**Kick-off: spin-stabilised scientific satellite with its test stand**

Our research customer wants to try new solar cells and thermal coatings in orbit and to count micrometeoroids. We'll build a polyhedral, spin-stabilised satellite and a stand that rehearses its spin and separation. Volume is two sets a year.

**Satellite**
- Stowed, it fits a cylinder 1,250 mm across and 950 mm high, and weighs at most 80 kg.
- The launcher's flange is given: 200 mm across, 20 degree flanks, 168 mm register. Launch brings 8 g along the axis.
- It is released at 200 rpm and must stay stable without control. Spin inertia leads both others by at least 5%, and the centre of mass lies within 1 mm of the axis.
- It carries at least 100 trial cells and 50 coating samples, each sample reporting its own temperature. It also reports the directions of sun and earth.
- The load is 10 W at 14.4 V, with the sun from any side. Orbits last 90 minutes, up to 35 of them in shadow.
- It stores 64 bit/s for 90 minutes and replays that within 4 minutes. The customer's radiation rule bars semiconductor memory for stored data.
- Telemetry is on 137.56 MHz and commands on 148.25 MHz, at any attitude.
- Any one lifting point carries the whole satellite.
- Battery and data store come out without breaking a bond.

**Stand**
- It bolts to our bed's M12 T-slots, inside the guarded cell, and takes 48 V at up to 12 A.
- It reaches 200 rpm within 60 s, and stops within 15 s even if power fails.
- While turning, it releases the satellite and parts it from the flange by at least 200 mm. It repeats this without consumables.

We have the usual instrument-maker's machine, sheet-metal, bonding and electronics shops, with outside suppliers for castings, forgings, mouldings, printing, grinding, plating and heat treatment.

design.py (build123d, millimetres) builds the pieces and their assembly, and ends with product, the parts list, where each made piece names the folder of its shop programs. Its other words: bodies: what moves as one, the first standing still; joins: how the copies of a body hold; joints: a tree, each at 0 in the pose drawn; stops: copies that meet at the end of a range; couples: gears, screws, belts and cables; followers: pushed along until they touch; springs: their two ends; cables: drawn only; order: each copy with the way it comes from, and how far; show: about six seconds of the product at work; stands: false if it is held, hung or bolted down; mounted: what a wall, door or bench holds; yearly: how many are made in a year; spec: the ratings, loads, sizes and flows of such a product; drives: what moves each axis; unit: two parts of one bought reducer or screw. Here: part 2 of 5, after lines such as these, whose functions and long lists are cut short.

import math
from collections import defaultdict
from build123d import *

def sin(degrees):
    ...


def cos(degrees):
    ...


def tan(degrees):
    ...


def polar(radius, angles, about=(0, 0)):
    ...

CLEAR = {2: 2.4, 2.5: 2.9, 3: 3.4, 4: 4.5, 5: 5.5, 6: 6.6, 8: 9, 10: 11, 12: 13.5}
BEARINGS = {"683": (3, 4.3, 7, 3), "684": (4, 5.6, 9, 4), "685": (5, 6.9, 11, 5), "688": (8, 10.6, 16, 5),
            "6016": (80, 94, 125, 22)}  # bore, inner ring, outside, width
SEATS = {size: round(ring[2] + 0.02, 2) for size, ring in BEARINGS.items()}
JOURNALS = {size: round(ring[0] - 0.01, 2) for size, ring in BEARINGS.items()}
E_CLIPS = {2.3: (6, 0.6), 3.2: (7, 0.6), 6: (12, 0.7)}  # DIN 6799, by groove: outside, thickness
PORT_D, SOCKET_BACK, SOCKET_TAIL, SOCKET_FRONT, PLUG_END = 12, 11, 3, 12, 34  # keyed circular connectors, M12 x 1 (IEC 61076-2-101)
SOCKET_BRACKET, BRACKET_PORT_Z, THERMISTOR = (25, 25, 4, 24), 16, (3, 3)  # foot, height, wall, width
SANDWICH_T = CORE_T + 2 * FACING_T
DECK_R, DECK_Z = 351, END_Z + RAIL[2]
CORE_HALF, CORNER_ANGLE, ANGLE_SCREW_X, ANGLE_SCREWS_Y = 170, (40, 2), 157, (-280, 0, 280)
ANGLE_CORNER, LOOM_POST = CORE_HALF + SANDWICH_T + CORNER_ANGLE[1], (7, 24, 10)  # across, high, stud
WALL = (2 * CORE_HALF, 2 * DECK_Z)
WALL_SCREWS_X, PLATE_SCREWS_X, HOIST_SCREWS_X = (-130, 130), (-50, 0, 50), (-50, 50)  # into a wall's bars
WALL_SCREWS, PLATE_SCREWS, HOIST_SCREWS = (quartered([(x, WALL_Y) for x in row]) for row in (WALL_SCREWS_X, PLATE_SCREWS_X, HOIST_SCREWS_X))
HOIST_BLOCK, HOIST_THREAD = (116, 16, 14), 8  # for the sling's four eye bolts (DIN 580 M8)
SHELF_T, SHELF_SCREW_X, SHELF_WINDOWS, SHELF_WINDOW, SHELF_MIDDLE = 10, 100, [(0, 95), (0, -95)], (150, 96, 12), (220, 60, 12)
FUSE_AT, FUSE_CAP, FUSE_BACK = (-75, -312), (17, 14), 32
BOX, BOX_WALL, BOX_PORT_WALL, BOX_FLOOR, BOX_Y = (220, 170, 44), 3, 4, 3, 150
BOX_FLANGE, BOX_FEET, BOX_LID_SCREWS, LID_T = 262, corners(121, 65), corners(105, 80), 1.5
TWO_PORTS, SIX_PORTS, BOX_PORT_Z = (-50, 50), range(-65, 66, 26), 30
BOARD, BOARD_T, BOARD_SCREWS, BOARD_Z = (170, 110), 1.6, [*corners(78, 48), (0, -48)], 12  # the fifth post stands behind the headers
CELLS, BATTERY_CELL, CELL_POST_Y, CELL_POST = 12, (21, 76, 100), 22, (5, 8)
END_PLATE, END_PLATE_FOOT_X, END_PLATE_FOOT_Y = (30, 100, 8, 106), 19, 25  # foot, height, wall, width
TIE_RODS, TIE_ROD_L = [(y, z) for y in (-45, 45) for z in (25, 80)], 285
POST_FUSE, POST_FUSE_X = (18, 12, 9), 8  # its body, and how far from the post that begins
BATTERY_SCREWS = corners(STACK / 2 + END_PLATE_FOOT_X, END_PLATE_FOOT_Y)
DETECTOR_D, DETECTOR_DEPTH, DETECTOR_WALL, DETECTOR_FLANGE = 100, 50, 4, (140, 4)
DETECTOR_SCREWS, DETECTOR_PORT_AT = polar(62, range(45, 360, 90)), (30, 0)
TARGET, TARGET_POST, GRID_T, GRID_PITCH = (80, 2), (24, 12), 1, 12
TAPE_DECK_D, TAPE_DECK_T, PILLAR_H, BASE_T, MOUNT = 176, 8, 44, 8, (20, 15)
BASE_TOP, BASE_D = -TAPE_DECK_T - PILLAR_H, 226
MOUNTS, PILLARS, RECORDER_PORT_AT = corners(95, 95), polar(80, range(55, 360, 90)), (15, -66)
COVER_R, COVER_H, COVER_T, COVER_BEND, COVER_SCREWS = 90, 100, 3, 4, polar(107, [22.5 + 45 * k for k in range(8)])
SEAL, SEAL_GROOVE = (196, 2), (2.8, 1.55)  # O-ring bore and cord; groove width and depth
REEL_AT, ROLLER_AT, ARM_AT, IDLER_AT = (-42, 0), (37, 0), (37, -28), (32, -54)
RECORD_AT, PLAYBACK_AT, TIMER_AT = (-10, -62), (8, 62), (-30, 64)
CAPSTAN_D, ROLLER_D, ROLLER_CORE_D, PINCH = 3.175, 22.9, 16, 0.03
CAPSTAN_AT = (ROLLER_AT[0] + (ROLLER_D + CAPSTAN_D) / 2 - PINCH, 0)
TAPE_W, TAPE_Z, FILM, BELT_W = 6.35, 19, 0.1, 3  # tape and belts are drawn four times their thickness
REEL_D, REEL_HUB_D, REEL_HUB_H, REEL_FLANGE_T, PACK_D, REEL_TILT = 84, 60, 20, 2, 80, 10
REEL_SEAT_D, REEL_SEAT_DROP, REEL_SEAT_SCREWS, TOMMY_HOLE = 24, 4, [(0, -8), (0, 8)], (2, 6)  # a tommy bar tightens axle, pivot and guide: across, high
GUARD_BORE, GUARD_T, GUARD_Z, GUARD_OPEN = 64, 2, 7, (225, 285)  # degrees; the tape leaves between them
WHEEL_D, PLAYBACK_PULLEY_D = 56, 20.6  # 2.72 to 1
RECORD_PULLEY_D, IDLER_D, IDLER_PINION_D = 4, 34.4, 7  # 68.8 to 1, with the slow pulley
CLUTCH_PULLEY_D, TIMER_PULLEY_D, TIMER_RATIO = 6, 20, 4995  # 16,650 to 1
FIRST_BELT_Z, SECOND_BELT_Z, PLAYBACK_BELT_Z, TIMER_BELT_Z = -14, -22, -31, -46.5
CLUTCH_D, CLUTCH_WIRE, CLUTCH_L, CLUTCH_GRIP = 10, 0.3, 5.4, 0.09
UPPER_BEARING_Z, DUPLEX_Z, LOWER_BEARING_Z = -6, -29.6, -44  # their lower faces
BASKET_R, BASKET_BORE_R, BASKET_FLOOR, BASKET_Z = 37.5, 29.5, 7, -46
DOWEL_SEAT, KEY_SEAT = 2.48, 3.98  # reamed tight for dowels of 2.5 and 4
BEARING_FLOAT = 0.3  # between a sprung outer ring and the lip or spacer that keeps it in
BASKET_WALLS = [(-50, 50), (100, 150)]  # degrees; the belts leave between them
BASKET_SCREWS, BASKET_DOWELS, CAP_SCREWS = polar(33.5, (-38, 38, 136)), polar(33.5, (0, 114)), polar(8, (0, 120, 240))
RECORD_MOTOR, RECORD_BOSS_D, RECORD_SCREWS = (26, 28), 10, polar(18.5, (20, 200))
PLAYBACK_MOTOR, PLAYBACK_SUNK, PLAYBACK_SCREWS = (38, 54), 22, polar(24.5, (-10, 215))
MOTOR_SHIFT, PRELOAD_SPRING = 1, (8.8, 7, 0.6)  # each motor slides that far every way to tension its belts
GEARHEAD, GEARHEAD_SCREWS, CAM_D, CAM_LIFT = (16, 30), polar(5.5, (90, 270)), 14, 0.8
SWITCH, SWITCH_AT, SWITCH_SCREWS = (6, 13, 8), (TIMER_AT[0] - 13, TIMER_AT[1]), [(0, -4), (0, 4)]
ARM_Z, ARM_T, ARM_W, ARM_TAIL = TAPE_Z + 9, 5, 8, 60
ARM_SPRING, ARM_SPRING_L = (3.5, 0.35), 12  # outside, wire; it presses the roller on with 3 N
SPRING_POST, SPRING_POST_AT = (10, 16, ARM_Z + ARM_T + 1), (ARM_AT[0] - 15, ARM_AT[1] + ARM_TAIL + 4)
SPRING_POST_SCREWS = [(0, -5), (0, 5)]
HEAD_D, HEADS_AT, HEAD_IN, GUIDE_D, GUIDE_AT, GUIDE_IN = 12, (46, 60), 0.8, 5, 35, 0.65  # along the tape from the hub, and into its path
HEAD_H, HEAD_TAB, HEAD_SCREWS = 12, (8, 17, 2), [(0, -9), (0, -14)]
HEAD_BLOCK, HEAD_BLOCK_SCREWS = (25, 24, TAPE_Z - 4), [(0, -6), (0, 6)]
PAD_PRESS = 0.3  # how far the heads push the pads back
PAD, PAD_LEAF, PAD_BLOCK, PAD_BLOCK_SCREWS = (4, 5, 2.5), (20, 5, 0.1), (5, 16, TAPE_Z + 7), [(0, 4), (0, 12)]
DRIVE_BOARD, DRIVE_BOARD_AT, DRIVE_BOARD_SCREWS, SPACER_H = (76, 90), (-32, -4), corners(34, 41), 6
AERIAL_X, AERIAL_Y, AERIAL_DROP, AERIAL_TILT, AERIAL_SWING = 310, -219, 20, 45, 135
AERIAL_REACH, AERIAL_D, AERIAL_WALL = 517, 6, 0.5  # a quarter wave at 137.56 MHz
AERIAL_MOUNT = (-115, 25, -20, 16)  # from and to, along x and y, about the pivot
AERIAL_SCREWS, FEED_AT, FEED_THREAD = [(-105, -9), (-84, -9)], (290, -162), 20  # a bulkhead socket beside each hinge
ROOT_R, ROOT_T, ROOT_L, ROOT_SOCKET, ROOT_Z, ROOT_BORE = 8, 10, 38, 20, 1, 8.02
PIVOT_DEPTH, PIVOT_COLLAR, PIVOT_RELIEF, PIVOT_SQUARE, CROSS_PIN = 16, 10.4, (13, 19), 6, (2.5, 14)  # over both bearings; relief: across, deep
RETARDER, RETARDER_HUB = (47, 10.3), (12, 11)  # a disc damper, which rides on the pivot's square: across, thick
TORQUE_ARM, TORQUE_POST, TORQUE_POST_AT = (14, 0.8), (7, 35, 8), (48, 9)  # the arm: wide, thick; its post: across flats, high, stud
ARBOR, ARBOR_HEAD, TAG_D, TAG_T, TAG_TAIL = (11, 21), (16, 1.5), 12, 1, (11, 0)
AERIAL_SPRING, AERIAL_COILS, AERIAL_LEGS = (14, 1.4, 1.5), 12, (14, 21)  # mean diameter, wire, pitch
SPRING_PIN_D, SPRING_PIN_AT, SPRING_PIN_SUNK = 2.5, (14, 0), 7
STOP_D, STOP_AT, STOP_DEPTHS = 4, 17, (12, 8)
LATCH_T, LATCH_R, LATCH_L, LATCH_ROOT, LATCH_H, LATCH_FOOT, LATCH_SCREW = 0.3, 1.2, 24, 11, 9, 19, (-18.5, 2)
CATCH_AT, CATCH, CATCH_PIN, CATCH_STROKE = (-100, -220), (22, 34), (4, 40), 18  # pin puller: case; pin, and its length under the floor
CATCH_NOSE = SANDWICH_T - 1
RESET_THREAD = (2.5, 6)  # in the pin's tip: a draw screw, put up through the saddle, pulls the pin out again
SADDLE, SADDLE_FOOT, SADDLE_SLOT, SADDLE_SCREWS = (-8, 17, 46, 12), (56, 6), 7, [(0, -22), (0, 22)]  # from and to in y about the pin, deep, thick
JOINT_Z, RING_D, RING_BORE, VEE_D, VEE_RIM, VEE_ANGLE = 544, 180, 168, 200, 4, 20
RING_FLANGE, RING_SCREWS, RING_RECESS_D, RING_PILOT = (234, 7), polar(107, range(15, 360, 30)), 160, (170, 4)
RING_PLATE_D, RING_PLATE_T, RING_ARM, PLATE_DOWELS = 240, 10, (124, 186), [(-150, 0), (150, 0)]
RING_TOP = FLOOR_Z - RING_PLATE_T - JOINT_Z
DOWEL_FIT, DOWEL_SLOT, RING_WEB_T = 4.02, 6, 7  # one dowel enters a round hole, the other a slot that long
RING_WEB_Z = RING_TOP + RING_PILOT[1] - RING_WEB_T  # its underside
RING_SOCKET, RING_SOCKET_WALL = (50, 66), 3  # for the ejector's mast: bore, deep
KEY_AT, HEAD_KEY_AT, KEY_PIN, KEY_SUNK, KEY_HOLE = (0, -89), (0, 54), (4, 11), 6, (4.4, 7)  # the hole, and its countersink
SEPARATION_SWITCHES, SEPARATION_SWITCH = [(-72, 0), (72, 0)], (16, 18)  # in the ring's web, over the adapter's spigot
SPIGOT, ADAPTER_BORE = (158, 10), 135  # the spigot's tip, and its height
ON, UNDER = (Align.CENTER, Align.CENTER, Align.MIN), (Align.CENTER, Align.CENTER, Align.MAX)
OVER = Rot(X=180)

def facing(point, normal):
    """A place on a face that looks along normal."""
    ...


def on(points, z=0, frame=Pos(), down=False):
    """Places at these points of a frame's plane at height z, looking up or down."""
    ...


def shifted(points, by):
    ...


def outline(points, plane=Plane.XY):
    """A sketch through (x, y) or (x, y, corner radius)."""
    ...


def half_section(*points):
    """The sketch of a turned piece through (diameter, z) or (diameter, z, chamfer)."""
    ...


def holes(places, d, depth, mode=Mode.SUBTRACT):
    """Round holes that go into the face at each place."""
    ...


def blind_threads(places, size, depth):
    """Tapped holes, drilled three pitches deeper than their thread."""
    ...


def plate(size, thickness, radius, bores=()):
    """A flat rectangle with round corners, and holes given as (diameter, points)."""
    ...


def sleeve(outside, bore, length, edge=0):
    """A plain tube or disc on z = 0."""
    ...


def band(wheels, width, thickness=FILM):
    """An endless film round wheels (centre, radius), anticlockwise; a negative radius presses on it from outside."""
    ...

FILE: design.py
def angle_section(foot, height, wall, plane=Plane.XY):
    return outline([(0, 0), (foot, 0), (foot, wall), (wall, wall), (wall, height), (0, height)], plane)


def make_corner_angle():
    with BuildPart() as angle:
        extrude(angle_section(CORNER_ANGLE[0], *CORNER_ANGLE), amount=DECK_Z - 1, both=True)
        out = ANGLE_CORNER - ANGLE_SCREW_X
        holes([place for z in ANGLE_SCREWS_Y for place in (facing((out, 0, z), (0, -1, 0)), facing((0, out, z), (-1, 0, 0)))], CLEAR[4], CORNER_ANGLE[1])
    return angle.part


def make_loom_post():
    """The loom is laced to its eye."""
    across, height, stud = LOOM_POST
    with BuildPart() as post:
        add(make_hexagon(across, height, shank=(4, stud)))
        holes([facing((0, across / 2, height - 4), (0, 1, 0))], 3, across)
    return post.part


def make_shelf():
    """It carries the recorder above and the battery below, both on the spin axis."""
    with BuildPart() as shelf:
        with BuildSketch():
            RectangleRounded(WALL[0], WALL[0], 10)
            with Locations(*SHELF_WINDOWS):
                RectangleRounded(*SHELF_WINDOW, mode=Mode.SUBTRACT)
            RectangleRounded(*SHELF_MIDDLE, mode=Mode.SUBTRACT)
        extrude(amount=SHELF_T / 2, both=True)
        holes(on(MOUNTS + BATTERY_SCREWS, SHELF_T / 2), 4, SHELF_T)
        blind_threads([Rot(Z=90 * k) * facing((side * SHELF_SCREW_X, -CORE_HALF, 0), (0, -1, 0)) for k in range(4) for side in (-1, 1)], 4, 10)
    return shelf.part


def make_hoist_block():
    """Its screws go through the deck into a wall's bar."""
    return plate(HOIST_BLOCK, HOIST_BLOCK[2], 0, [(HOIST_THREAD, [(0, 0)]), (CLEAR[4], [(x, 0) for x in HOIST_SCREWS_X])])


def vee_flank(diameter):
    """How thick a separation flange is at that diameter."""
    return VEE_RIM + (VEE_D - diameter) / 2 * tan(VEE_ANGLE)


KEY_HOLES = [(Pos(*KEY_AT) * OVER, KEY_SUNK), (Pos(*HEAD_KEY_AT, RING_WEB_Z) * OVER, RING_WEB_T)]


def make_separation_ring():
    """z = 0 is the separation plane. The ejector presses on the web, with its mast in the socket, and the pilot enters the ring plate."""
    under, pilot, tip = RING_TOP - RING_FLANGE[1], RING_PILOT[0] - 0.15, RING_WEB_Z + RING_WEB_T
    bore, floor = RING_SOCKET[0], RING_WEB_Z + RING_SOCKET[1]
    boss, top = bore + 2 * RING_SOCKET_WALL, floor + RING_SOCKET_WALL
    with BuildPart() as ring:
        revolve(half_section((RING_BORE, 0, 0.5), (VEE_D, 0), (VEE_D, VEE_RIM), (RING_D, vee_flank(RING_D)), (RING_D, under), (RING_FLANGE[0], under, 0.5),
                             (RING_FLANGE[0], RING_TOP, 0.5), (pilot, RING_TOP), (pilot, tip, 0.5), (boss, tip, 0.5), (boss, top, 1), (0, top), (0, floor),
                             (bore, floor), (bore, RING_WEB_Z, 1), (RING_RECESS_D, RING_WEB_Z), (RING_RECESS_D, under), (RING_BORE, under)), Axis.Z)
        holes(on(RING_SCREWS, RING_TOP), CLEAR[6], RING_FLANGE[1])
        holes(on(SEPARATION_SWITCHES, tip), PORT_D, RING_WEB_T)
        for place, depth in KEY_HOLES:
            holes([place], KEY_HOLE[0], depth)
            with Locations(place):
                Cone(KEY_HOLE[0] / 2, KEY_HOLE[1] / 2, (KEY_HOLE[1] - KEY_HOLE[0]) / 2, align=UNDER, mode=Mode.SUBTRACT)
    return ring.part


def make_ring_plate():
    """It lies under the floor, and carries the launch loads from the four walls' bars straight to the ring."""
    with BuildPart() as cross:
        with BuildSketch() as sketch:
            Circle(RING_PLATE_D / 2)
            for angle in (0, 90):
                RectangleRounded(RING_ARM[0], 2 * RING_ARM[1], 8, rotation=angle)
            fillet([v for v in sketch.vertices() if abs(math.hypot(v.X, v.Y) - RING_PLATE_D / 2) < 0.01], 20)
            Circle(RING_PILOT[0] / 2, mode=Mode.SUBTRACT)
        extrude(amount=RING_PLATE_T)
        for d, points in ((6, RING_SCREWS), (CLEAR[4], PLATE_SCREWS), (KEY_SEAT, PLATE_DOWELS)):
            holes(on(points, RING_PLATE_T), d, RING_PLATE_T)
    return cross.part


def plug_end(z):
    """The corners of a thread for a plug, on top of a case that ends at z."""
    return [(PORT_D, z), (PORT_D, z + SOCKET_FRONT - 2), (0, z + SOCKET_FRONT - 2)]


def make_separation_switch():
    """It is screwed into the ring's web, whose upper face is z = 0. The adapter's spigot holds its plunger pressed in by 3."""
    (d, height), low = SEPARATION_SWITCH, SPIGOT[1] - RING_WEB_Z - RING_WEB_T
    with BuildPart() as switch:
        revolve(half_section((0, low), (5, low), (5, low + 1), (10, low + 1, 0.5), (10, -RING_WEB_T - 2), (PORT_D, -RING_WEB_T - 2), (PORT_D, 0), (d, 0),
                             (d, height, 1), *plug_end(height)), Axis.Z)
    return switch.part


# ---- Electronic units and battery
def make_unit_box(ports=TWO_PORTS):
    length, width, height = BOX
    with BuildPart() as box:
        add(plate((BOX_FLANGE, width), BOX_FLOOR, 4, [(CLEAR[4], BOX_FEET)]))
        with BuildSketch():
            RectangleRounded(length, width, 4)
        extrude(amount=height)
        with BuildSketch(Plane.XY.offset(BOX_FLOOR)):
            with Locations((0, (BOX_PORT_WALL - BOX_WALL) / 2)):
                RectangleRounded(length - 2 * BOX_WALL, width - BOX_WALL - BOX_PORT_WALL, 18)
        extrude(amount=height, mode=Mode.SUBTRACT)
        holes(on(BOARD_SCREWS, BOARD_Z), 7, BOARD_Z, Mode.ADD)
        blind_threads(on(BOARD_SCREWS, BOARD_Z) + on(BOX_LID_SCREWS, height), 3, 7.5)
        holes([facing((x, -width / 2, BOX_PORT_Z), (0, -1, 0)) for x in ports], PORT_D, BOX_PORT_WALL)
    return box.part


def make_six_port_box():
    return make_unit_box(SIX_PORTS)


def make_unit_lid():
    return plate(BOX, LID_T, 4, [(CLEAR[3], BOX_LID_SCREWS)])


def make_unit_board():
    return plate(BOARD, BOARD_T, 3, [(3.2, BOARD_SCREWS)])


def make_socket(threaded=SOCKET_BACK - SOCKET_TAIL):
    back = threaded + SOCKET_TAIL
    with BuildPart() as socket:
        revolve(half_section((0, -back), (9, -back), (9, -threaded), (PORT_D, -threaded), (PORT_D, 0), (16, 0), (16, 2),
                             (PORT_D, 2), (PORT_D, SOCKET_FRONT), (9, SOCKET_FRONT), (9, 6), (0, 6)), Axis.Z)
        with Locations((4.5, 0, 6)):
            Box(2, 1.5, 6, align=ON)  # the key
    return socket.part


def make_plug():
    with BuildPart() as plug:
        revolve(half_section((PORT_D, 4), (15, 4, 0.5), (15, 16, 0.5), (13, 16), (13, 28), (10, PLUG_END), (0, PLUG_END), (0, SOCKET_FRONT),
                             (PORT_D, SOCKET_FRONT)), Axis.Z)
    return plug.part


BRACKET_PORT = Pos(0, 0, BRACKET_PORT_Z) * Rot(X=90)


def make_socket_bracket():
    """Its foot is bonded to what it serves."""
    foot, height, wall, width = SOCKET_BRACKET
    with BuildPart() as bracket:
        extrude(angle_section(foot, height, wall, Plane.YZ), amount=width / 2, both=True)
        holes([BRACKET_PORT], PORT_D, wall)
    return bracket.part


def make_battery_cell():
    with BuildPart() as cell:
        add(plate(BATTERY_CELL, BATTERY_CELL[2], 2))
        holes(on([(0, -CELL_POST_Y), (0, CELL_POST_Y)], BATTERY_CELL[2] + CELL_POST[1]), *CELL_POST, Mode.ADD)
        holes(on([(0, -CELL_POST_Y), (0, CELL_POST_Y)], BATTERY_CELL[2] + 3), 10, 3, Mode.ADD)  # ceramic seals
    return cell.part


def make_cell_link():
    pitch = BATTERY_CELL[0]
    return plate((pitch + 10, 10), 1, 3, [(CELL_POST[0] + 0.2, [(-pitch / 2, 0), (pitch / 2, 0)])])


def make_post_fuse():
    """Its tag is soldered on the plus post, which is the origin, and its body is bonded on the end plate."""
    with BuildPart() as fuse:
        with BuildSketch(Plane.XY.offset(3)):
            SlotCenterPoint((POST_FUSE_X / 2, 0), (0, 0), 10)
            Circle(CELL_POST[0] / 2 + 0.1, mode=Mode.SUBTRACT)
        extrude(amount=1)
        with Locations((POST_FUSE_X, 0)):
            Box(*POST_FUSE, align=(Align.MIN, Align.CENTER, Align.MIN))
    return fuse.part


def make_battery_fuse():
    """A cartridge in a panel holder, whose cap stands on the top deck."""
    d, height = FUSE_CAP
    with BuildPart() as holder:
        revolve(half_section((0, -FUSE_BACK), (10, -FUSE_BACK), (10, -SANDWICH_T), (PORT_D, -SANDWICH_T), (PORT_D, 0), (d, 0), (d, 3), (d - 2, 3),
                             (d - 2, height, 1), (0, height)), Axis.Z)
    return holder.part


def make_battery_end():
    foot, height, wall, width = END_PLATE
    with BuildPart() as end:
        extrude(angle_section(foot, height, wall, Plane.XZ), amount=width / 2, both=True)
        holes(on([(END_PLATE_FOOT_X, side * END_PLATE_FOOT_Y) for side in (-1, 1)], wall), CLEAR[4], wall)
        holes([facing((wall, y, z), (1, 0, 0)) for y, z in TIE_RODS], CLEAR[5], wall)
    return end.part


# ---- Micrometeoroid detector: a particle passes the grid, and its impact leaves a charge on the insulated target
def make_detector_housing():
    rim, rim_t = DETECTOR_FLANGE
    bore, floor = DETECTOR_D - 2 * DETECTOR_WALL, DETECTOR_WALL - DETECTOR_DEPTH
    with BuildPart() as housing:
        revolve(half_section((0, -DETECTOR_DEPTH), (DETECTOR_D, -DETECTOR_DEPTH, 1), (DETECTOR_D, 0), (rim, 0), (rim, rim_t, 0.5),
                             (bore, rim_t, 0.5), (bore, floor), (0, floor)), Axis.Z)
        holes(on(DETECTOR_SCREWS, rim_t), CLEAR[4], rim_t)
        holes(on([DETECTOR_PORT_AT], floor), PORT_D, DETECTOR_WALL)
    return housing.part


def make_target_post():
    return sleeve(TARGET_POST[0], 0, TARGET_POST[1], 0.5)


def make_target():
    return sleeve(TARGET[0], 0, TARGET[1])


def make_detector_grid():
    mesh = [(GRID_PITCH * i, GRID_PITCH * j) for i in range(-3, 4) for j in range(-3, 4) if math.hypot(i, j) < 3.3]
    with BuildPart() as grid:
        with BuildSketch():
            Circle(DETECTOR_FLANGE[0] / 2)
            with Locations(*mesh):
                RectangleRounded(GRID_PITCH - 1.5, GRID_PITCH - 1.5, 1, mode=Mode.SUBTRACT)
        extrude(amount=GRID_T)
        holes(on(DETECTOR_SCREWS, GRID_T), CLEAR[4], GRID_T)
    return grid.part


# ---- Tape recorder. Its turned pieces keep the heights that they have above or below the deck.
# The tape is one endless length. It is wound on to the pack's rim and drawn from its inside. The reel leans about the line on which the tape
# arrives, so the innermost turn, running level, climbs the hub's cone in half a turn and leaves it above the pack.
RETURN_ANGLE = math.degrees(math.acos((PACK_D - ROLLER_D) / 2 / math.dist(REEL_AT, ROLLER_AT)))
ARRIVAL = Pos(*REEL_AT) * Rot(Z=RETURN_ANGLE)  # x to where the tape meets the pack
REEL = ARRIVAL * Pos(PACK_D / 2, 0, TAPE_Z) * Rot(Y=-REEL_TILT) * Pos(-PACK_D / 2, 0)  # on the reel's flange
AXLE_FOOT = REEL * Pos(0, 0, -REEL_SEAT_DROP)
REEL_SEAT_H = AXLE_FOOT.position.Z
REEL_SEAT = AXLE_FOOT * Rot(Y=REEL_TILT) * Pos(0, 0, -REEL_SEAT_H)
EXIT_R = (PACK_D + REEL_HUB_D) / 2 * cos(REEL_TILT) - PACK_D / 2  # where the cone's far side stands upright
STRAND_ANGLE = math.degrees(math.asin((EXIT_R - ROLLER_D / 2 + FILM) / math.dist(REEL_AT, ROLLER_AT)))
STRAND = Pos(*REEL_AT) * Rot(Z=STRAND_ANGLE) * Pos(0, -EXIT_R)  # x along the tape that leaves the hub, y into the loop
PAD_SEAT = STRAND * Pos(sum(HEADS_AT) / 2, HEAD_IN + PAD[2] + PAD_LEAF[2] - PAD_PRESS)
HEADS = [STRAND * Pos(s, HEAD_IN - FILM - HEAD_D / 2, HEAD_BLOCK[2]) for s in HEADS_AT]
HEAD_SEAT = STRAND * Pos(sum(HEADS_AT) / 2, -HEAD_BLOCK[1] / 2 - 0.5)
TAPE_MID = TAPE_Z + TAPE_W / 2


def spot(place):
    return place.position.X, place.position.Y


HEAD_SPOTS = [spot(head) for head in HEADS]
GUIDE_SPOT = spot(STRAND * Pos(GUIDE_AT, GUIDE_IN - FILM - GUIDE_D / 2))
DECK_LEAD_AT = (-32, -54)


def make_recorder_base():
    groove = SEAL[0] + SEAL[1]
    with BuildPart() as base:
        with BuildSketch() as sketch:
            Circle(BASE_D / 2)
            for angle in (45, 135):
                SlotCenterToCenter(2 * math.hypot(*MOUNTS[0]), MOUNT[0] + 4, rotation=angle)
            fillet([v for v in sketch.vertices() if abs(math.hypot(v.X, v.Y) - BASE_D / 2) < 0.01 and abs(v.Y) > 1], 8)
        extrude(amount=-BASE_T)
        with BuildSketch():
            Circle((groove + SEAL_GROOVE[0]) / 2)
            Circle((groove - SEAL_GROOVE[0]) / 2, mode=Mode.SUBTRACT)
        extrude(amount=-SEAL_GROOVE[1], mode=Mode.SUBTRACT)
        blind_threads(on(PILLARS + shifted(DRIVE_BOARD_SCREWS, DRIVE_BOARD_AT)), 3, 4.5)
        holes(on(COVER_SCREWS), 3, BASE_T)
        holes(on(MOUNTS), CLEAR[4], BASE_T)
        holes(on([RECORDER_PORT_AT]), PORT_D, BASE_T)
    return base.part


def make_recorder_cover():
    rim, wall, top = BASE_D / 2, COVER_R + COVER_T, COVER_H + COVER_T
    section = [(0, COVER_H), (COVER_R, COVER_H, 2 * COVER_BEND), (COVER_R, 0, COVER_BEND + COVER_T), (rim, 0), (rim, COVER_T),
               (wall, COVER_T, COVER_BEND), (wall, top, 2 * COVER_BEND + COVER_T), (0, top)]
    with BuildPart() as cover:
        revolve(outline(section, Plane.XZ), Axis.Z)
        holes(on(COVER_SCREWS, COVER_T), CLEAR[3], COVER_T)
    return cover.part


def make_tape_deck():
    tapped_3 = [GUIDE_SPOT, *shifted(RECORD_SCREWS, RECORD_AT), *shifted(PLAYBACK_SCREWS, PLAYBACK_AT)]
    clear_3 = PILLARS + shifted(BASKET_SCREWS, CAPSTAN_AT) + [spot(p) for p in on(REEL_SEAT_SCREWS, 0, REEL_SEAT) + on(HEAD_BLOCK_SCREWS, 0, HEAD_SEAT)]
    clear_2 = shifted(GEARHEAD_SCREWS, TIMER_AT) + shifted(SPRING_POST_SCREWS, SPRING_POST_AT) + [spot(p) for p in on(PAD_BLOCK_SCREWS, 0, PAD_SEAT)]
    through = [(3, tapped_3), (2, shifted(SWITCH_SCREWS, SWITCH_AT)), (4, [ARM_AT]), (CLEAR[3], clear_3), (CLEAR[2], clear_2),
               (2.52, shifted(BASKET_DOWELS, CAPSTAN_AT)), (5.8, [IDLER_AT]), (6.1, [TIMER_AT]), (7.4, [CAPSTAN_AT]), (10.1, [DECK_LEAD_AT]),
               (RECORD_BOSS_D + 2 * MOTOR_SHIFT, [RECORD_AT]), (PLAYBACK_MOTOR[0] + 2 * MOTOR_SHIFT, [PLAYBACK_AT])]
    with BuildPart() as deck:
        Cylinder(TAPE_DECK_D / 2, TAPE_DECK_T, align=UNDER)
        for d, points in through:
            holes(on(points), d, TAPE_DECK_T)
        holes(on([IDLER_AT]), SEATS["683"], 2 * BEARINGS["683"][3])
        holes(on([CAPSTAN_AT], -TAPE_DECK_T, down=True), SEATS["684"], TAPE_DECK_T + UPPER_BEARING_Z + BEARINGS["684"][3])
    return deck.part


CAPSTAN_STEPS = [(JOURNALS["684"], LOWER_BEARING_Z, LOWER_BEARING_Z + 4), (JOURNALS["685"], LOWER_BEARING_Z + 4, UPPER_BEARING_Z),
                 (JOURNALS["684"], UPPER_BEARING_Z, TAPE_Z - 2), (CAPSTAN_D, TAPE_Z - 2, ARM_Z - 0.5)]  # across, from, to


def make_capstan():
    """Hardened and ground."""
    low, *steps, top = [(d, z) for d, *ends in CAPSTAN_STEPS for z in ends]
    with BuildPart() as shaft:
        revolve(half_section((0, low[1]), (*low, 0.3), *steps, (*top, 0.3), (0, top[1])), Axis.Z)
    return shaft.part


CLUTCH_Z, HUB_SCREW_Z = -15.5, -10.5  # where the capstan's two clutch drums meet; the hub's set screw
PLAYBACK_CLUTCH_Z, PULLEY_SCREW_Z, COLLAR_D = -37, -42, 13


def crown(d, low, top, belt_z):
    """The corners of a rim that falls away on both sides of its belt's middle, and so keeps the belt there."""
    return [(d - 0.4, low), (d, belt_z - 1), (d, belt_z + 1), (d - 0.4, top)]


def make_clutch_hub():
    """Its sleeve holds the duplex bearing down on the flywheel."""
    with BuildPart() as hub:
        revolve(half_section((5.02, DUPLEX_Z + 10), (6.8, DUPLEX_Z + 10), (6.8, CLUTCH_Z), (CLUTCH_D, CLUTCH_Z), (CLUTCH_D, HUB_SCREW_Z - 2),
                             (COLLAR_D, HUB_SCREW_Z - 2), (COLLAR_D, HUB_SCREW_Z + 2, 0.3), (5.02, HUB_SCREW_Z + 2)), Axis.Z)
        holes([facing((COLLAR_D / 2, 0, HUB_SCREW_Z), (1, 0, 0))], 2, COLLAR_D / 2)
    return hub.part


def make_clutch_spring():
    """Close wound, right-handed, and a little tight on both drums: it grips one way and slips the other."""
    return make_coil(CLUTCH_D + 2 * CLUTCH_WIRE - CLUTCH_GRIP, CLUTCH_WIRE, CLUTCH_L)


def make_slow_pulley():
    top, low, seat = SECOND_BELT_Z + 3, SECOND_BELT_Z - 3, SEATS["685"]
    with BuildPart() as pulley:
        revolve(half_section((seat, DUPLEX_Z, 0.3), (16, DUPLEX_Z, 0.3), (16, low), *crown(WHEEL_D, low, top, SECOND_BELT_Z), (16, top), (16, top + 0.5),
                             (CLUTCH_D, top + 0.5), (CLUTCH_D, CLUTCH_Z - 0.1), (8, CLUTCH_Z - 0.1), (8, DUPLEX_Z + 10), (seat, DUPLEX_Z + 10)), Axis.Z)
        holes(on(polar(17, range(0, 360, 60)), top), 11, top - low)
    return pulley.part


def make_flywheel():
    """The fast pulley: its mass lies in the rim. Retaining compound holds it on the capstan."""
    top, low, bore = PLAYBACK_BELT_Z + 5, PLAYBACK_BELT_Z - 7, 5.02
    with BuildPart() as wheel:
        revolve(half_section((bore, low), *crown(WHEEL_D, low, top, PLAYBACK_BELT_Z), (WHEEL_D - 8, top), (WHEEL_D - 8, low + 2.5),
                             (6.8, low + 2.5), (6.8, DUPLEX_Z), (bore, DUPLEX_Z)), Axis.Z)
    return wheel.part

def make_capstan_basket():
    top = -TAPE_DECK_T
    with BuildPart() as basket:
        with Locations((0, 0, BASKET_Z)):
            Cylinder(BASKET_R, BASKET_FLOOR, align=ON)
        for start, end in BASKET_WALLS:
            wall = outline([(BASKET_BORE_R, BASKET_Z), (BASKET_R, BASKET_Z), (BASKET_R, top), (BASKET_BORE_R, top)], Plane.XZ.rotated((0, 0, start)))
            revolve(wall, Axis.Z, end - start)
        holes([Pos(0, 0, BASKET_Z + BASKET_FLOOR)], 7.4, BASKET_FLOOR)
        holes([Pos(0, 0, BASKET_Z) * OVER], SEATS["684"], LOWER_BEARING_Z - BASKET_Z + BEARINGS["684"][3] + BEARING_FLOAT)
        holes(on(CAP_SCREWS, BASKET_Z + BASKET_FLOOR), 2, BASKET_FLOOR)
        blind_threads(on(BASKET_SCREWS, top), 3, 9)
        holes(on(BASKET_DOWELS, top), DOWEL_SEAT, 6)
    return basket.part


def make_preload_cap():
    """A wave spring on its rim presses the lower bearing's outer ring, which floats in the basket."""
    rim = LOWER_BEARING_Z - PRELOAD_SPRING[2]
    with BuildPart() as cap:
        revolve(half_section((0, BASKET_Z - 2), (22, BASKET_Z - 2, 0.3), (22, BASKET_Z), (8.9, BASKET_Z), (8.9, rim), (0, rim)), Axis.Z)
        holes(on(CAP_SCREWS, BASKET_Z), CLEAR[2], 2)
    return cap.part


def clip_groove(shaft, groove, z, way=1):
    """The corners of a DIN 6799 groove that begins at z."""
    far = z + way * (E_CLIPS[groove][1] + 0.05)
    return [(shaft, z), (groove, z), (groove, far), (shaft, far)]


def make_idler():
    """Large pulley, small pulley and shaft in one."""
    top, low, end, journal = FIRST_BELT_Z + 3, FIRST_BELT_Z - 3, SECOND_BELT_Z - 3, JOURNALS["683"]
    with BuildPart() as idler:
        revolve(half_section((0, end), (IDLER_PINION_D, end, 0.3), (IDLER_PINION_D, low), *crown(IDLER_D, low, top, FIRST_BELT_Z), (4.2, top),
                             (4.2, -6), (journal, -6), *clip_groove(journal, 2.3, 0.1), (journal, 2, 0.3), (0, 2)), Axis.Z)
    return idler.part


def make_record_pulley():
    """Cemented to the motor's shaft."""
    with BuildPart() as pulley:
        with Locations((0, 0, FIRST_BELT_Z)):
            Cylinder(RECORD_PULLEY_D / 2, 6)
            Cylinder(1.025, 6, mode=Mode.SUBTRACT)
    return pulley.part


PULLEY_BEARING_Z = PLAYBACK_BELT_Z - 2


def make_playback_pulley():
    """It runs free on two 683 bearings on the motor's shaft until the clutch spring grips its drum."""
    top, low, seat = PULLEY_BEARING_Z + 6, PLAYBACK_BELT_Z - 3, SEATS["683"]
    with BuildPart() as pulley:
        revolve(half_section((5.8, PLAYBACK_CLUTCH_Z), (CLUTCH_D, PLAYBACK_CLUTCH_Z), (CLUTCH_D, low), (PLAYBACK_PULLEY_D, low, 0.3),
                             (PLAYBACK_PULLEY_D, top, 0.3), (seat, top, 0.3), (seat, PULLEY_BEARING_Z), (5.8, PULLEY_BEARING_Z)), Axis.Z)
    return pulley.part


def make_clutch_pulley():
    """The motor's clutch drum, and the pulley for the timer's belt. Its nose holds the playback pulley's bearings."""
    top, low, nose = PLAYBACK_CLUTCH_Z - 0.1, TIMER_BELT_Z - 2.5, PULLEY_BEARING_Z
    with BuildPart() as pulley:
        revolve(half_section((3.02, low), (CLUTCH_PULLEY_D, low, 0.3), (CLUTCH_PULLEY_D, PULLEY_SCREW_Z - 2), (COLLAR_D, PULLEY_SCREW_Z - 2),
                             (COLLAR_D, PULLEY_SCREW_Z + 2), (CLUTCH_D, PULLEY_SCREW_Z + 2), (CLUTCH_D, top), (4.2, top), (4.2, nose),
                             (3.02, nose)), Axis.Z)
        holes([facing((COLLAR_D / 2, 0, PULLEY_SCREW_Z), (1, 0, 0))], 2, COLLAR_D / 2)
    return pulley.part


def make_timer_pulley():
    low = TIMER_BELT_Z - 2.5
    with BuildPart() as pulley:
        revolve(half_section((3.02, low), *crown(TIMER_PULLEY_D, low, PULLEY_SCREW_Z - 2, TIMER_BELT_Z), (10, PULLEY_SCREW_Z - 2),
                             (10, PULLEY_SCREW_Z + 2, 0.3), (3.02, PULLEY_SCREW_Z + 2)), Axis.Z)
        holes([facing((5, 0, PULLEY_SCREW_Z), (1, 0, 0))], 2, 5)
    return pulley.part


CAM_Z, CAM_SCREW_Z, CAM_LOW, CAM_TOP = 5.5, 9.5, 3, 12  # the switch's track lies under the set screw


def make_timer_cam():
    """An eccentric: once in a turn it presses the switch that ends playback."""
    with BuildPart() as cam:
        with Locations((CAM_LIFT / 2, 0, CAM_LOW)):
            Cylinder(CAM_D / 2, CAM_TOP - CAM_LOW, align=ON)
        holes([Pos(0, 0, CAM_TOP)], 3.02, CAM_TOP)
        holes([facing((CAM_D, 0, CAM_SCREW_Z), (1, 0, 0))], 2, CAM_D)
    return cam.part


def hub_d(z):
    return REEL_HUB_D - 2 * z * tan(REEL_TILT)


def make_reel():
    """z = 0 is the face that the pack lies on."""
    low, top, seat = -REEL_FLANGE_T, REEL_HUB_H, SEATS["684"]
    with BuildPart() as reel:
        revolve(half_section((7.4, low), (REEL_D, low, 0.3), (REEL_D, 0, 0.3), (REEL_HUB_D, 0), (hub_d(top), top, 0.3),
                             (seat, top, 0.3), (seat, top - 8), (7.4, top - 8)), Axis.Z)
        holes(on(polar(17, range(0, 360, 60)), top), 13, top - low)
    return reel.part


def make_reel_seat():
    """A wedge that leans the reel's axle."""
    face = Pos(0, 0, REEL_SEAT_H) * Rot(Y=-REEL_TILT)
    with BuildPart() as seat:
        Cylinder(REEL_SEAT_D / 2, 2 * REEL_SEAT_H, align=ON)
        split(bisect_by=Plane(face), keep=Keep.BOTTOM)
        holes([face], 4, 2 * REEL_SEAT_H)
        holes(on(REEL_SEAT_SCREWS, down=True), 3, 2 * REEL_SEAT_H)
    return seat.part


GUARD_TOP = REEL_HUB_H + 1 + GUARD_T


def make_pack_guard():
    """It stands still on the axle, and keeps the slack pack on the reel when the satellite is shaken or weightless.
    The innermost turn rises inside its skirt, and leaves by the gap."""
    outside, roof, foot = GUARD_BORE + 2 * GUARD_T, GUARD_TOP - GUARD_T, REEL_HUB_H + 0.1
    skirt = [(GUARD_BORE, GUARD_Z), (REEL_D, GUARD_Z), (REEL_D, GUARD_Z + GUARD_T), (outside, GUARD_Z + GUARD_T), (outside, roof), (GUARD_BORE, roof)]
    with BuildPart() as guard:
        revolve(half_section((CLEAR[2], foot), (5.5, foot), (5.5, roof), (outside, roof), (outside, GUARD_TOP, 0.5), (CLEAR[2], GUARD_TOP)), Axis.Z)
        revolve(Rot(Z=GUARD_OPEN[1]) * half_section(*skirt), Axis.Z, 360 + GUARD_OPEN[0] - GUARD_OPEN[1])
    return guard.part


def stub_axle(collar, top, *end):
    """It is screwed into its seat and carries two 684 bearings, which end at top."""
    with BuildPart() as axle:
        revolve(half_section((0, -7), (4, -7, 0.5), (4, -1.4), (2.9, -1.4), (2.9, 0), (8, 0), (8, collar), (5.5, collar), (5.5, top - 8),
                             (JOURNALS["684"], top - 8), *end, (0, end[-1][1])), Axis.Z)
        holes([facing((8 / 2, 0, TOMMY_HOLE[1]), (1, 0, 0))], TOMMY_HOLE[0], 8)
    return axle.part


def make_reel_axle():
    top = REEL_SEAT_DROP + REEL_HUB_H
    with BuildPart() as axle:
        add(stub_axle(1.5, top, (JOURNALS["684"], top + 0.1, 0.2)))
        blind_threads([Pos(0, 0, top + 0.1)], 2, 4.5)
    return axle.part


def make_arm_pivot():
    top, journal = ARM_Z + ARM_T, JOURNALS["684"]
    return stub_axle(top - 11, top, *clip_groove(journal, 3.2, top + 0.1), (journal, top + 2, 0.3))


def make_roller_arm():
    """The pivot is the origin; the roller hangs from the middle, and the spring pushes the tail."""
    top, reach = ARM_Z + ARM_T, ROLLER_AT[1] - ARM_AT[1]
    with BuildPart() as arm:
        with BuildSketch(Plane.XY.offset(ARM_Z)) as sketch:
            Circle(7)
            with Locations((0, ARM_TAIL / 2 + 2)):
                RectangleRounded(ARM_W, ARM_TAIL + 4, 1)
            fillet([v for v in sketch.vertices() if 1 < v.Y < 7], 3.5)
        extrude(amount=ARM_T)
        holes([Pos(0, 0, ARM_Z)], 14, 10 - ARM_T, Mode.ADD)
        holes([Pos(0, 0, top)], SEATS["684"], 8)
        holes([Pos(0, 0, top)], 7.4, 10)
        holes([Pos(0, reach, top)], 3, ARM_T)
        holes([facing((-ARM_W / 2, ARM_TAIL, ARM_Z + ARM_T / 2), (-1, 0, 0))], ARM_SPRING[0] + 0.3, 1)
    return arm.part


ROLLER_Z = (TAPE_Z - 1, TAPE_Z + TAPE_W + 1)


def make_roller_shaft():
    low, journal = ROLLER_Z[0], JOURNALS["683"]
    with BuildPart() as shaft:
        revolve(half_section((0, low - 2), (journal, low - 2, 0.3), *clip_groove(journal, 2.3, low - 0.1, -1)[::-1], (journal, low + 6), (4.2, low + 6),
                             (4.2, ARM_Z), (2.97, ARM_Z), (2.97, ARM_Z + ARM_T, 0.3), (0, ARM_Z + ARM_T)), Axis.Z)
    return shaft.part


def make_roller_core():
    (low, top), seat = ROLLER_Z, SEATS["683"]
    with BuildPart() as core:
        revolve(half_section((seat, low, 0.3), (ROLLER_CORE_D - 0.05, low, 0.3), (ROLLER_CORE_D - 0.05, top, 0.3),
                             (5.8, top), (5.8, low + 6), (seat, low + 6)), Axis.Z)
    return core.part


def make_roller_tyre():
    """The groove guides the tape."""
    (low, top), groove = ROLLER_Z, ROLLER_D - 2 * FILM
    with BuildPart() as tyre:
        revolve(half_section((ROLLER_CORE_D, low), (ROLLER_D, low), (ROLLER_D, TAPE_Z - 0.1), (groove, TAPE_Z - 0.1), (groove, TAPE_Z + TAPE_W + 0.1),
                             (ROLLER_D, TAPE_Z + TAPE_W + 0.1), (ROLLER_D, top), (ROLLER_CORE_D, top)), Axis.Z)
    return tyre.part


def make_spring_post():
    with BuildPart() as post:
        Box(*SPRING_POST, align=ON)
        blind_threads(on(SPRING_POST_SCREWS, down=True), 2, 5)
        holes([facing((SPRING_POST[0] / 2, ARM_AT[1] + ARM_TAIL - SPRING_POST_AT[1], ARM_Z + ARM_T / 2), (1, 0, 0))], ARM_SPRING[0] + 0.3, 5)
    return post.part


def make_arm_spring():
    return make_coil(*ARM_SPRING, ARM_SPRING_L)


def make_tape_guide():
    low, top = TAPE_Z - 0.1, TAPE_Z + TAPE_W + 0.1
    with BuildPart() as guide:
        revolve(half_section((0, -6), (3, -6, 0.4), (3, -1), (2.2, -1), (2.2, 0), (7, 0), (7, low), (GUIDE_D, low), (GUIDE_D, top),
                             (7, top), (7, top + 2, 0.3), (0, top + 2)), Axis.Z)
        holes([facing((7 / 2, 0, TOMMY_HOLE[1]), (1, 0, 0))], TOMMY_HOLE[0], 7)
    return guide.part


def make_pad_block():
    with BuildPart() as block:
        Box(*PAD_BLOCK, align=(Align.CENTER, Align.MIN, Align.MIN))
        blind_threads(on(PAD_BLOCK_SCREWS, down=True), 2, 5)
        blind_threads([facing((0, 0, TAPE_MID), (0, -1, 0))], 2, 4.5)
    return block.part


def make_pad_leaf():
    return plate(PAD_LEAF, PAD_LEAF[2], 1, [(CLEAR[2], [(0, 0)])])


def make_pressure_pad():
    return plate(PAD, PAD[2], 0.5)


def make_tape():
    """The pack, its innermost turn, the strand past the heads and round the roller, and the strand that twists back on to the rim."""
    pressing = [(GUIDE_SPOT, -GUIDE_D / 2 - FILM), *[(at, -HEAD_D / 2 - FILM) for at in HEAD_SPOTS]]
    level, room = ARRIVAL * Pos(0, 0, TAPE_Z), 2 * REEL_D
    roller = (ARRIVAL.inverse() * Pos(*ROLLER_AT)).position
    with BuildPart() as strand:
        with Locations((0, 0, TAPE_Z)):
            add(band([(REEL_AT, EXIT_R), *pressing, (ROLLER_AT, ROLLER_D / 2 - FILM)], TAPE_W))
        with Locations(level * Pos(-REEL_D, 0), level * Pos(roller.X, roller.Y)):
            Box(room, room, room, align=(Align.MIN, Align.MIN, Align.CENTER), mode=Mode.SUBTRACT)
    with BuildPart() as rising:
        with Locations(REEL):
            Cone(hub_d(0) / 2 + FILM, hub_d(REEL_HUB_H) / 2 + FILM, REEL_HUB_H, align=ON)
        with Locations(level):
            Box(room, room, TAPE_W, align=(Align.CENTER, Align.MIN, Align.MIN), mode=Mode.INTERSECT)
    with BuildPart() as tape:
        with Locations(REEL):
            Cylinder(PACK_D / 2, TAPE_W, align=ON)
        add(rising.part)
        with Locations(REEL):
            Cone(hub_d(0) / 2, hub_d(REEL_HUB_H) / 2, REEL_HUB_H, align=ON, mode=Mode.SUBTRACT)
        add(strand.part)
        for end, width in ((level * Pos(PACK_D / 2 - FILM / 2, roller.Y), TAPE_W), (REEL * Pos(PACK_D / 2 - FILM, 0), TAPE_W - FILM)):
            with BuildSketch(Plane(end * Pos(0, 0, TAPE_W / 2) * Rot(X=90))):
                Rectangle(FILM, width)
        loft(ruled=True)
    return tape.part


def make_belt(first, first_d, second, second_d):
    """As it lies, stretched by 0.6%. The motors slide to set that; the second belt, between idler and capstan, is selected by its length."""
    return band([(first, first_d / 2), (second, second_d / 2)], BELT_W)


def make_tape_head():
    """The gap faces +y, away from the tab whose two screws aim it. One head writes and reads, so its azimuth needs no setting."""
    with BuildPart() as head:
        revolve(half_section((0, 0), (HEAD_D, 0), (HEAD_D, HEAD_H, 0.5), (0, HEAD_H)), Axis.Z)
        Box(*HEAD_TAB, align=(Align.CENTER, Align.MAX, Align.MIN))
        holes(on(HEAD_SCREWS, HEAD_TAB[2]), 2.2, HEAD_TAB[2])
    return head.part


def make_head_block():
    with BuildPart() as block:
        Box(*HEAD_BLOCK, align=ON)
        blind_threads([place for head in HEADS for place in on(HEAD_SCREWS, 0, HEAD_SEAT.inverse() * head)], 2, 5)
        blind_threads(on(HEAD_BLOCK_SCREWS, down=True), 3, 9)
    return block.part


def motor_ears(points):
    """The sketch of a motor's two lugs."""
    with BuildSketch() as sketch:
        for x, y in points:
            SlotCenterPoint((x / 2, y / 2), (x, y), 9)
            with Locations((x, y)):
                Circle(1.5 + MOTOR_SHIFT, mode=Mode.SUBTRACT)
    return sketch.sketch


def make_record_stator():
    d, height = RECORD_MOTOR
    with BuildPart() as stator:
        extrude(motor_ears(RECORD_SCREWS), amount=2)
        revolve(half_section((2.1, -9), (RECORD_BOSS_D, -9), (RECORD_BOSS_D, 0), (d, 0), (d, height, 1), (0, height),
                             (0, height - 2), (d / 2, height - 2), (d / 2, 3), (2.1, 3)), Axis.Z)
        holes([Pos(0, 0, 3)], 2.1, 4)
    return stator.part


def make_record_rotor():
    d, height = RECORD_MOTOR
    with BuildPart() as rotor:
        revolve(half_section((0, FIRST_BELT_Z - 3), (2, FIRST_BELT_Z - 3), (2, 3.1), (d / 2 - 0.4, 3.1),
                             (d / 2 - 0.4, height - 2.1), (0, height - 2.1)), Axis.Z)
    return rotor.part


def make_playback_stator():
    """In its magnetic shield, with the speed alternator at the top."""
    d, top, low = PLAYBACK_MOTOR[0], PLAYBACK_MOTOR[1] - PLAYBACK_SUNK, -PLAYBACK_SUNK
    with BuildPart() as stator:
        extrude(motor_ears(PLAYBACK_SCREWS), amount=2)
        holes([Pos(0, 0, top)], d, top - low, Mode.ADD)
        holes([Pos(0, 0, top - 3)], d / 2, top - low - 8)
        holes([Pos(0, 0, 0)], 4.3, -low)
    return stator.part


def make_playback_rotor():
    d, top, low, shoulder = PLAYBACK_MOTOR[0] / 2 - 0.4, PLAYBACK_MOTOR[1] - PLAYBACK_SUNK - 3.1, 5.1 - PLAYBACK_SUNK, PULLEY_BEARING_Z + 6
    with BuildPart() as rotor:
        revolve(half_section((0, TIMER_BELT_Z - 2.5), (3, TIMER_BELT_Z - 2.5), (3, shoulder), (4.2, shoulder), (4.2, low), (d, low), (d, top), (0, top)), Axis.Z)
    return rotor.part


GEARHEAD_LOW = -TAPE_DECK_T - GEARHEAD[1]


def make_gearhead_case():
    top = -TAPE_DECK_T
    with BuildPart() as case:
        revolve(half_section((3.1, GEARHEAD_LOW), (GEARHEAD[0], GEARHEAD_LOW), (GEARHEAD[0], top), (6, top), (6, top + 3), (3.1, top + 3),
                             (3.1, top - 6), (12, top - 6), (12, GEARHEAD_LOW + 3), (3.1, GEARHEAD_LOW + 3)), Axis.Z)
        holes(on(GEARHEAD_SCREWS, top), 2, 5)
    return case.part


def make_gearhead_input():
    with BuildPart() as shaft:
        revolve(half_section((0, TIMER_BELT_Z - 2.5), (3, TIMER_BELT_Z - 2.5), (3, GEARHEAD_LOW + 3.1), (11.6, GEARHEAD_LOW + 3.1),
                             (11.6, GEARHEAD_LOW + 12), (0, GEARHEAD_LOW + 12)), Axis.Z)
    return shaft.part


def make_gearhead_output():
    with BuildPart() as shaft:
        revolve(half_section((0, GEARHEAD_LOW + 12.1), (11.6, GEARHEAD_LOW + 12.1), (11.6, -TAPE_DECK_T - 6.1), (3, -TAPE_DECK_T - 6.1),
                             (3, CAM_TOP), (0, CAM_TOP)), Axis.Z)
    return shaft.part


def make_switch_case():
    with BuildPart() as case:
        Box(*SWITCH, align=ON)
        holes(on(SWITCH_SCREWS, SWITCH[2]), 2.2, SWITCH[2])
        holes([facing((SWITCH[0] / 2, 0, CAM_Z), (1, 0, 0))], 2.1, 4)
    return case.part


def make_switch_button():
    """From its tip, which lies on the cam."""
    return sleeve(2, 0, 6.4)


def make_drive_board():
    return plate(DRIVE_BOARD, BOARD_T, 3, [(3.2, DRIVE_BOARD_SCREWS)])


def make_pillar(height):
    """A hexagon pillar with an M3 stud below and an M3 hole above."""
    with BuildPart() as pillar:
        with BuildSketch():
            RegularPolygon(2.75, 6, major_radius=False)
        extrude(amount=height)
        holes([Pos()], 3, 4, Mode.ADD)
        holes([Pos(0, 0, height)], 3, min(height - 1, 10))
    return pillar.part


def make_vibration_mount():
    d, height = MOUNT
    with BuildPart() as mount:
        revolve(half_section((0, -8), (4, -8), (4, 0), (d, 0), (d, 2), (d - 3, height / 2), (d, height - 2),
                             (d, height), (4, height), (4, height - 7), (0, height - 7)), Axis.Z)
    return mount.part


def make_cover_seal():
    """With its cord still round, before the cover squeezes it in its groove."""
    with BuildPart() as seal:
        with BuildSketch(Plane.XZ):
            with Locations((sum(SEAL) / 2, 0)):
                Circle(SEAL[1] / 2)
        revolve(axis=Axis.Z)
    return seal.part


# ---- Aerials. In the hinge's frame x runs along the folded rod, and z is the pivot.
HINGE = Plane(origin=(0, 0, -AERIAL_DROP), x_dir=(-1, 0, 0), z_dir=(0, sin(AERIAL_TILT), -cos(AERIAL_TILT))).location
STOPS = [Pos(STOP_AT, ROOT_R + STOP_D / 2), Rot(Z=-AERIAL_SWING) * Pos(STOP_AT, -ROOT_R - STOP_D / 2)]
MOUNT_SECTION = [(AERIAL_MOUNT[2], 0), (AERIAL_MOUNT[2], -AERIAL_DROP - AERIAL_MOUNT[3]), (-AERIAL_MOUNT[3], -AERIAL_DROP - AERIAL_MOUNT[3]),
                 (AERIAL_MOUNT[3], AERIAL_MOUNT[3] - AERIAL_DROP), (AERIAL_MOUNT[3], 0)]
ROOT_TOP = ROOT_Z + ROOT_T
ARBOR_TOP = ROOT_TOP + ARBOR[1] + ARBOR_HEAD[1]
RETARDER_Z, TAG_Z = ARBOR_TOP + RETARDER_HUB[1] / 2, ARBOR_TOP + RETARDER_HUB[1]
PIVOT_TOP, PIVOT_END = TAG_Z - 0.3, -PIVOT_DEPTH - 2.2
CROSS_HOLE = facing((-ROOT_R, 0, ROOT_T / 2), (-1, 0, 0))  # in the root
CATCH_TIP = -SANDWICH_T - CATCH_PIN[1]
ROD_AT = (HINGE * Pos(0, 0, ROOT_Z + ROOT_T / 2)).position + (0, AERIAL_Y - CATCH_AT[1], 0)  # the folded rod, from its catch
# The spring is left-handed. Its first leg bears on the pin in the root, and its last on the long stop pin; each leaves the coil at these angles.
COIL_R, COIL_Z = AERIAL_SPRING[0] / 2, ROOT_TOP + AERIAL_SPRING[1] / 2 + 0.2
COIL_FROM = -math.degrees(math.acos((COIL_R + (AERIAL_SPRING[1] + SPRING_PIN_D) / 2) / SPRING_PIN_AT[0]))
COIL_TO = math.degrees(math.atan2(*spot(STOPS[0])[::-1]) + math.acos((COIL_R + (AERIAL_SPRING[1] + STOP_D) / 2) / STOPS[0].position.length))
COIL_SWEEP = 360 * AERIAL_COILS + (COIL_FROM - COIL_TO) % 360
COIL_L = COIL_SWEEP / 360 * AERIAL_SPRING[2]
LEGS = [Rot(Z=COIL_FROM) * Pos(COIL_R, 0, COIL_Z) * Rot(X=-90), Rot(Z=COIL_TO) * Pos(COIL_R, 0, COIL_Z + COIL_L) * Rot(X=90)]


def make_aerial_mount():
    """An insulating wedge: its slope leads the rod outward and 30 degrees down."""
    with BuildPart() as mount:
        extrude(outline(MOUNT_SECTION, Plane.YZ.offset(AERIAL_MOUNT[0])), amount=AERIAL_MOUNT[1] - AERIAL_MOUNT[0], dir=(1, 0, 0))
        blind_threads(on(AERIAL_SCREWS), 4, 14)
        holes([HINGE], SEATS["688"], PIVOT_DEPTH)
        with Locations(HINGE * Pos(0, 0, -PIVOT_DEPTH)):
            Cone(PIVOT_RELIEF[0] / 2, SEATS["688"] / 2, (SEATS["688"] - PIVOT_RELIEF[0]) / 2 / tan(59), align=UNDER, mode=Mode.SUBTRACT)  # the drill's point
        holes([HINGE], *PIVOT_RELIEF)
        blind_threads(on([TORQUE_POST_AT], 0, HINGE), 4, TORQUE_POST[2] + 2)
        blind_threads(on([LATCH_SCREW], 0, HINGE), 2, 5.5)
        for stop, depth in zip(STOPS, STOP_DEPTHS):
            holes([HINGE * stop], STOP_D + 0.1, depth)
    return mount.part


def make_aerial_pivot():
    """In the hinge's frame. Two ball bearings carry it, the root is pinned to it above its collar, and its square turns the damper."""
    journal = JOURNALS["688"]
    with BuildPart() as pivot:
        revolve(half_section((0, PIVOT_END), (journal, PIVOT_END, 0.3), *clip_groove(journal, 6, -PIVOT_DEPTH - 0.1, -1)[::-1], (journal, 0),
                             (PIVOT_COLLAR, 0), (PIVOT_COLLAR, ROOT_Z), (journal, ROOT_Z), (journal, PIVOT_TOP, 0.3), (0, PIVOT_TOP)), Axis.Z)
        with BuildSketch(Plane.XY.offset(PIVOT_TOP)):
            Circle(PIVOT_COLLAR / 2)
            Rectangle(PIVOT_SQUARE, PIVOT_SQUARE, mode=Mode.SUBTRACT)
        extrude(amount=-RETARDER_HUB[1], mode=Mode.SUBTRACT)
        holes([Pos(0, 0, ROOT_Z) * CROSS_HOLE], CROSS_PIN[0], 2 * ROOT_R)
        blind_threads([Pos(0, 0, PIVOT_TOP)], 3, 8)
    return pivot.part


def make_pivot_spacer():
    """Between the two inner rings."""
    bore, _, _, width = BEARINGS["688"]
    return sleeve(PIVOT_COLLAR, bore + 0.1, PIVOT_DEPTH - 2 * width)


def make_feed_tag():
    """A lug under the pivot's screw. It turns with the aerial, and the core of the bulkhead socket's slack pigtail is soldered to its tail."""
    with BuildPart() as tag:
        with BuildSketch():
            Circle(TAG_D / 2)
            SlotCenterPoint((TAG_TAIL[0] / 2, TAG_TAIL[1] / 2), TAG_TAIL, 4)
            Circle(CLEAR[3] / 2, mode=Mode.SUBTRACT)
        extrude(amount=TAG_T)
    return tag.part


def make_spring_arbor():
    """It guides the spring. The pivot's screw clamps tag, damper hub, arbor and root against the collar, and the feed passes through them."""
    (d, length), (head, head_t), bore = ARBOR, ARBOR_HEAD, BEARINGS["688"][0] + 0.1
    with BuildPart() as arbor:
        revolve(half_section((bore, 0), (d, 0, 0.3), (d, length), (head, length), (head, length + head_t, 0.3), (bore, length + head_t)), Axis.Z)
    return arbor.part


def make_aerial_spring():
    """In the hinge's frame."""
    mean, wire, _ = AERIAL_SPRING
    with BuildPart() as spring:
        with Locations((0, 0, COIL_Z - wire / 2)):
            add(make_coil(mean + wire, wire, COIL_L + wire))
        for leg, length in zip(LEGS, AERIAL_LEGS):
            with Locations(leg):
                Cylinder(wire / 2 - 0.01, length, align=ON)
    return spring.part


def make_aerial_saddle():
    """The folded rod lies in its slot, which opens the way that the rod swings. The catch's pin crosses the slot and enters the lower jaw,
    so the rod is shut in all round. z runs along the rod, and y is up."""
    (outer, inner, depth, thickness), (foot, foot_t) = SADDLE, SADDLE_FOOT
    with BuildPart() as saddle:
        with BuildSketch():
            add(outline([(-foot / 2, 0), (-foot / 2, -foot_t), (outer, -foot_t, 3), (outer, -depth, 1), (inner - 8, -depth, 3), (inner, -depth + 8, 3),
                         (inner, -foot_t), (foot / 2, -foot_t), (foot / 2, 0)]))
            with Locations(Pos(ROD_AT.Y, ROD_AT.Z) * Rot(Z=AERIAL_TILT) * Pos(-depth / 2, 0)):
                SlotCenterToCenter(depth, SADDLE_SLOT, mode=Mode.SUBTRACT)
        extrude(amount=thickness / 2, both=True)
        holes([facing((0, 0, 0), (0, 1, 0))], CATCH_PIN[0] + 0.5, depth)
        holes([facing((y, 0, 0), (0, 1, 0)) for _, y in SADDLE_SCREWS], CLEAR[4], foot_t)
    return saddle.part


def make_aerial_root():
    """The latch drops into the notch in its hub when the rod is out."""
    with BuildPart() as root:
        with BuildSketch():
            Circle(ROOT_R)
            Rectangle(ROOT_L, 2 * ROOT_R, align=(Align.MIN, Align.CENTER))
            with Locations(Rot(Z=AERIAL_SWING) * Pos(-4, ROOT_R + 0.2)):
                RectangleRounded(9.2, 6, 1.6, mode=Mode.SUBTRACT)
        extrude(amount=ROOT_T)
        holes([Pos(0, 0, ROOT_T)], ROOT_BORE, ROOT_T)
        holes([CROSS_HOLE], DOWEL_SEAT, 2 * ROOT_R)
        holes([facing((ROOT_L, 0, ROOT_T / 2), (1, 0, 0))], AERIAL_D + 0.1, ROOT_SOCKET)
        holes(on([SPRING_PIN_AT], ROOT_T), DOWEL_SEAT, ROOT_T)
    return root.part


def make_retarder_case():
    """z = 0 is its middle. Its torque arm is a leaf, screwed on a post, so it bears none of the hinge's other loads."""
    (d, thickness), bore, (width, arm_t) = RETARDER, RETARDER_HUB[0] + 0.05, TORQUE_ARM
    with BuildPart() as case:
        with BuildSketch(Plane.XY.offset(TORQUE_POST[1] - RETARDER_Z)):
            SlotCenterPoint((TORQUE_POST_AT[0] / 2, TORQUE_POST_AT[1] / 2), TORQUE_POST_AT, width)
            with Locations(TORQUE_POST_AT):
                Circle(CLEAR[4] / 2, mode=Mode.SUBTRACT)
        extrude(amount=arm_t)
        revolve(half_section((0, -thickness / 2), (d, -thickness / 2), (d, thickness / 2, 1), (0, thickness / 2)), Axis.Z)
        Cylinder(bore / 2, thickness, mode=Mode.SUBTRACT)
        Cylinder(d / 2 - 3, 2.1, mode=Mode.SUBTRACT)
    return case.part


def make_retarder_shaft():
    """The damper's rotor: a disc in silicone oil, on a hub with a square hole."""
    d, length = RETARDER_HUB
    with BuildPart() as rotor:
        Cylinder(d / 2, length)
        Cylinder(RETARDER[0] / 2 - 3.05, 2)
        Box(PIVOT_SQUARE + 0.1, PIVOT_SQUARE + 0.1, length, mode=Mode.SUBTRACT)
    return rotor.part


def make_torque_post():
    across, height, stud = TORQUE_POST
    with BuildPart() as post:
        add(make_hexagon(across, height, shank=(4, stud)))
        holes([Pos(0, 0, height)], 4, stud + 4)
    return post.part


def make_catch_case():
    """Its nose is screwed into the floor, whose upper face is z = 0, and ends short of the saddle."""
    (d, height), bore = CATCH, CATCH_PIN[0] + 0.05
    with BuildPart() as case:
        revolve(half_section((bore, -CATCH_NOSE), (PORT_D, -CATCH_NOSE, 0.5), (PORT_D, 0), (d, 0), (d, height, 1), *plug_end(height),
                             (0, 8 + CATCH_STROKE), (10.1, 8 + CATCH_STROKE), (10.1, 4), (bore, 4)), Axis.Z)
    return case.part


def make_catch_pin():
    """It shuts the saddle's slot until it is pulled. Its tip is tapped for the draw screw that resets it."""
    d = CATCH_PIN[0]
    with BuildPart() as pin:
        revolve(half_section((0, CATCH_TIP), (d, CATCH_TIP, 0.5), (d, 4), (10, 4), (10, 8), (0, 8)), Axis.Z)
        holes([Pos(0, 0, CATCH_TIP) * OVER], *RESET_THREAD)
    return pin.part
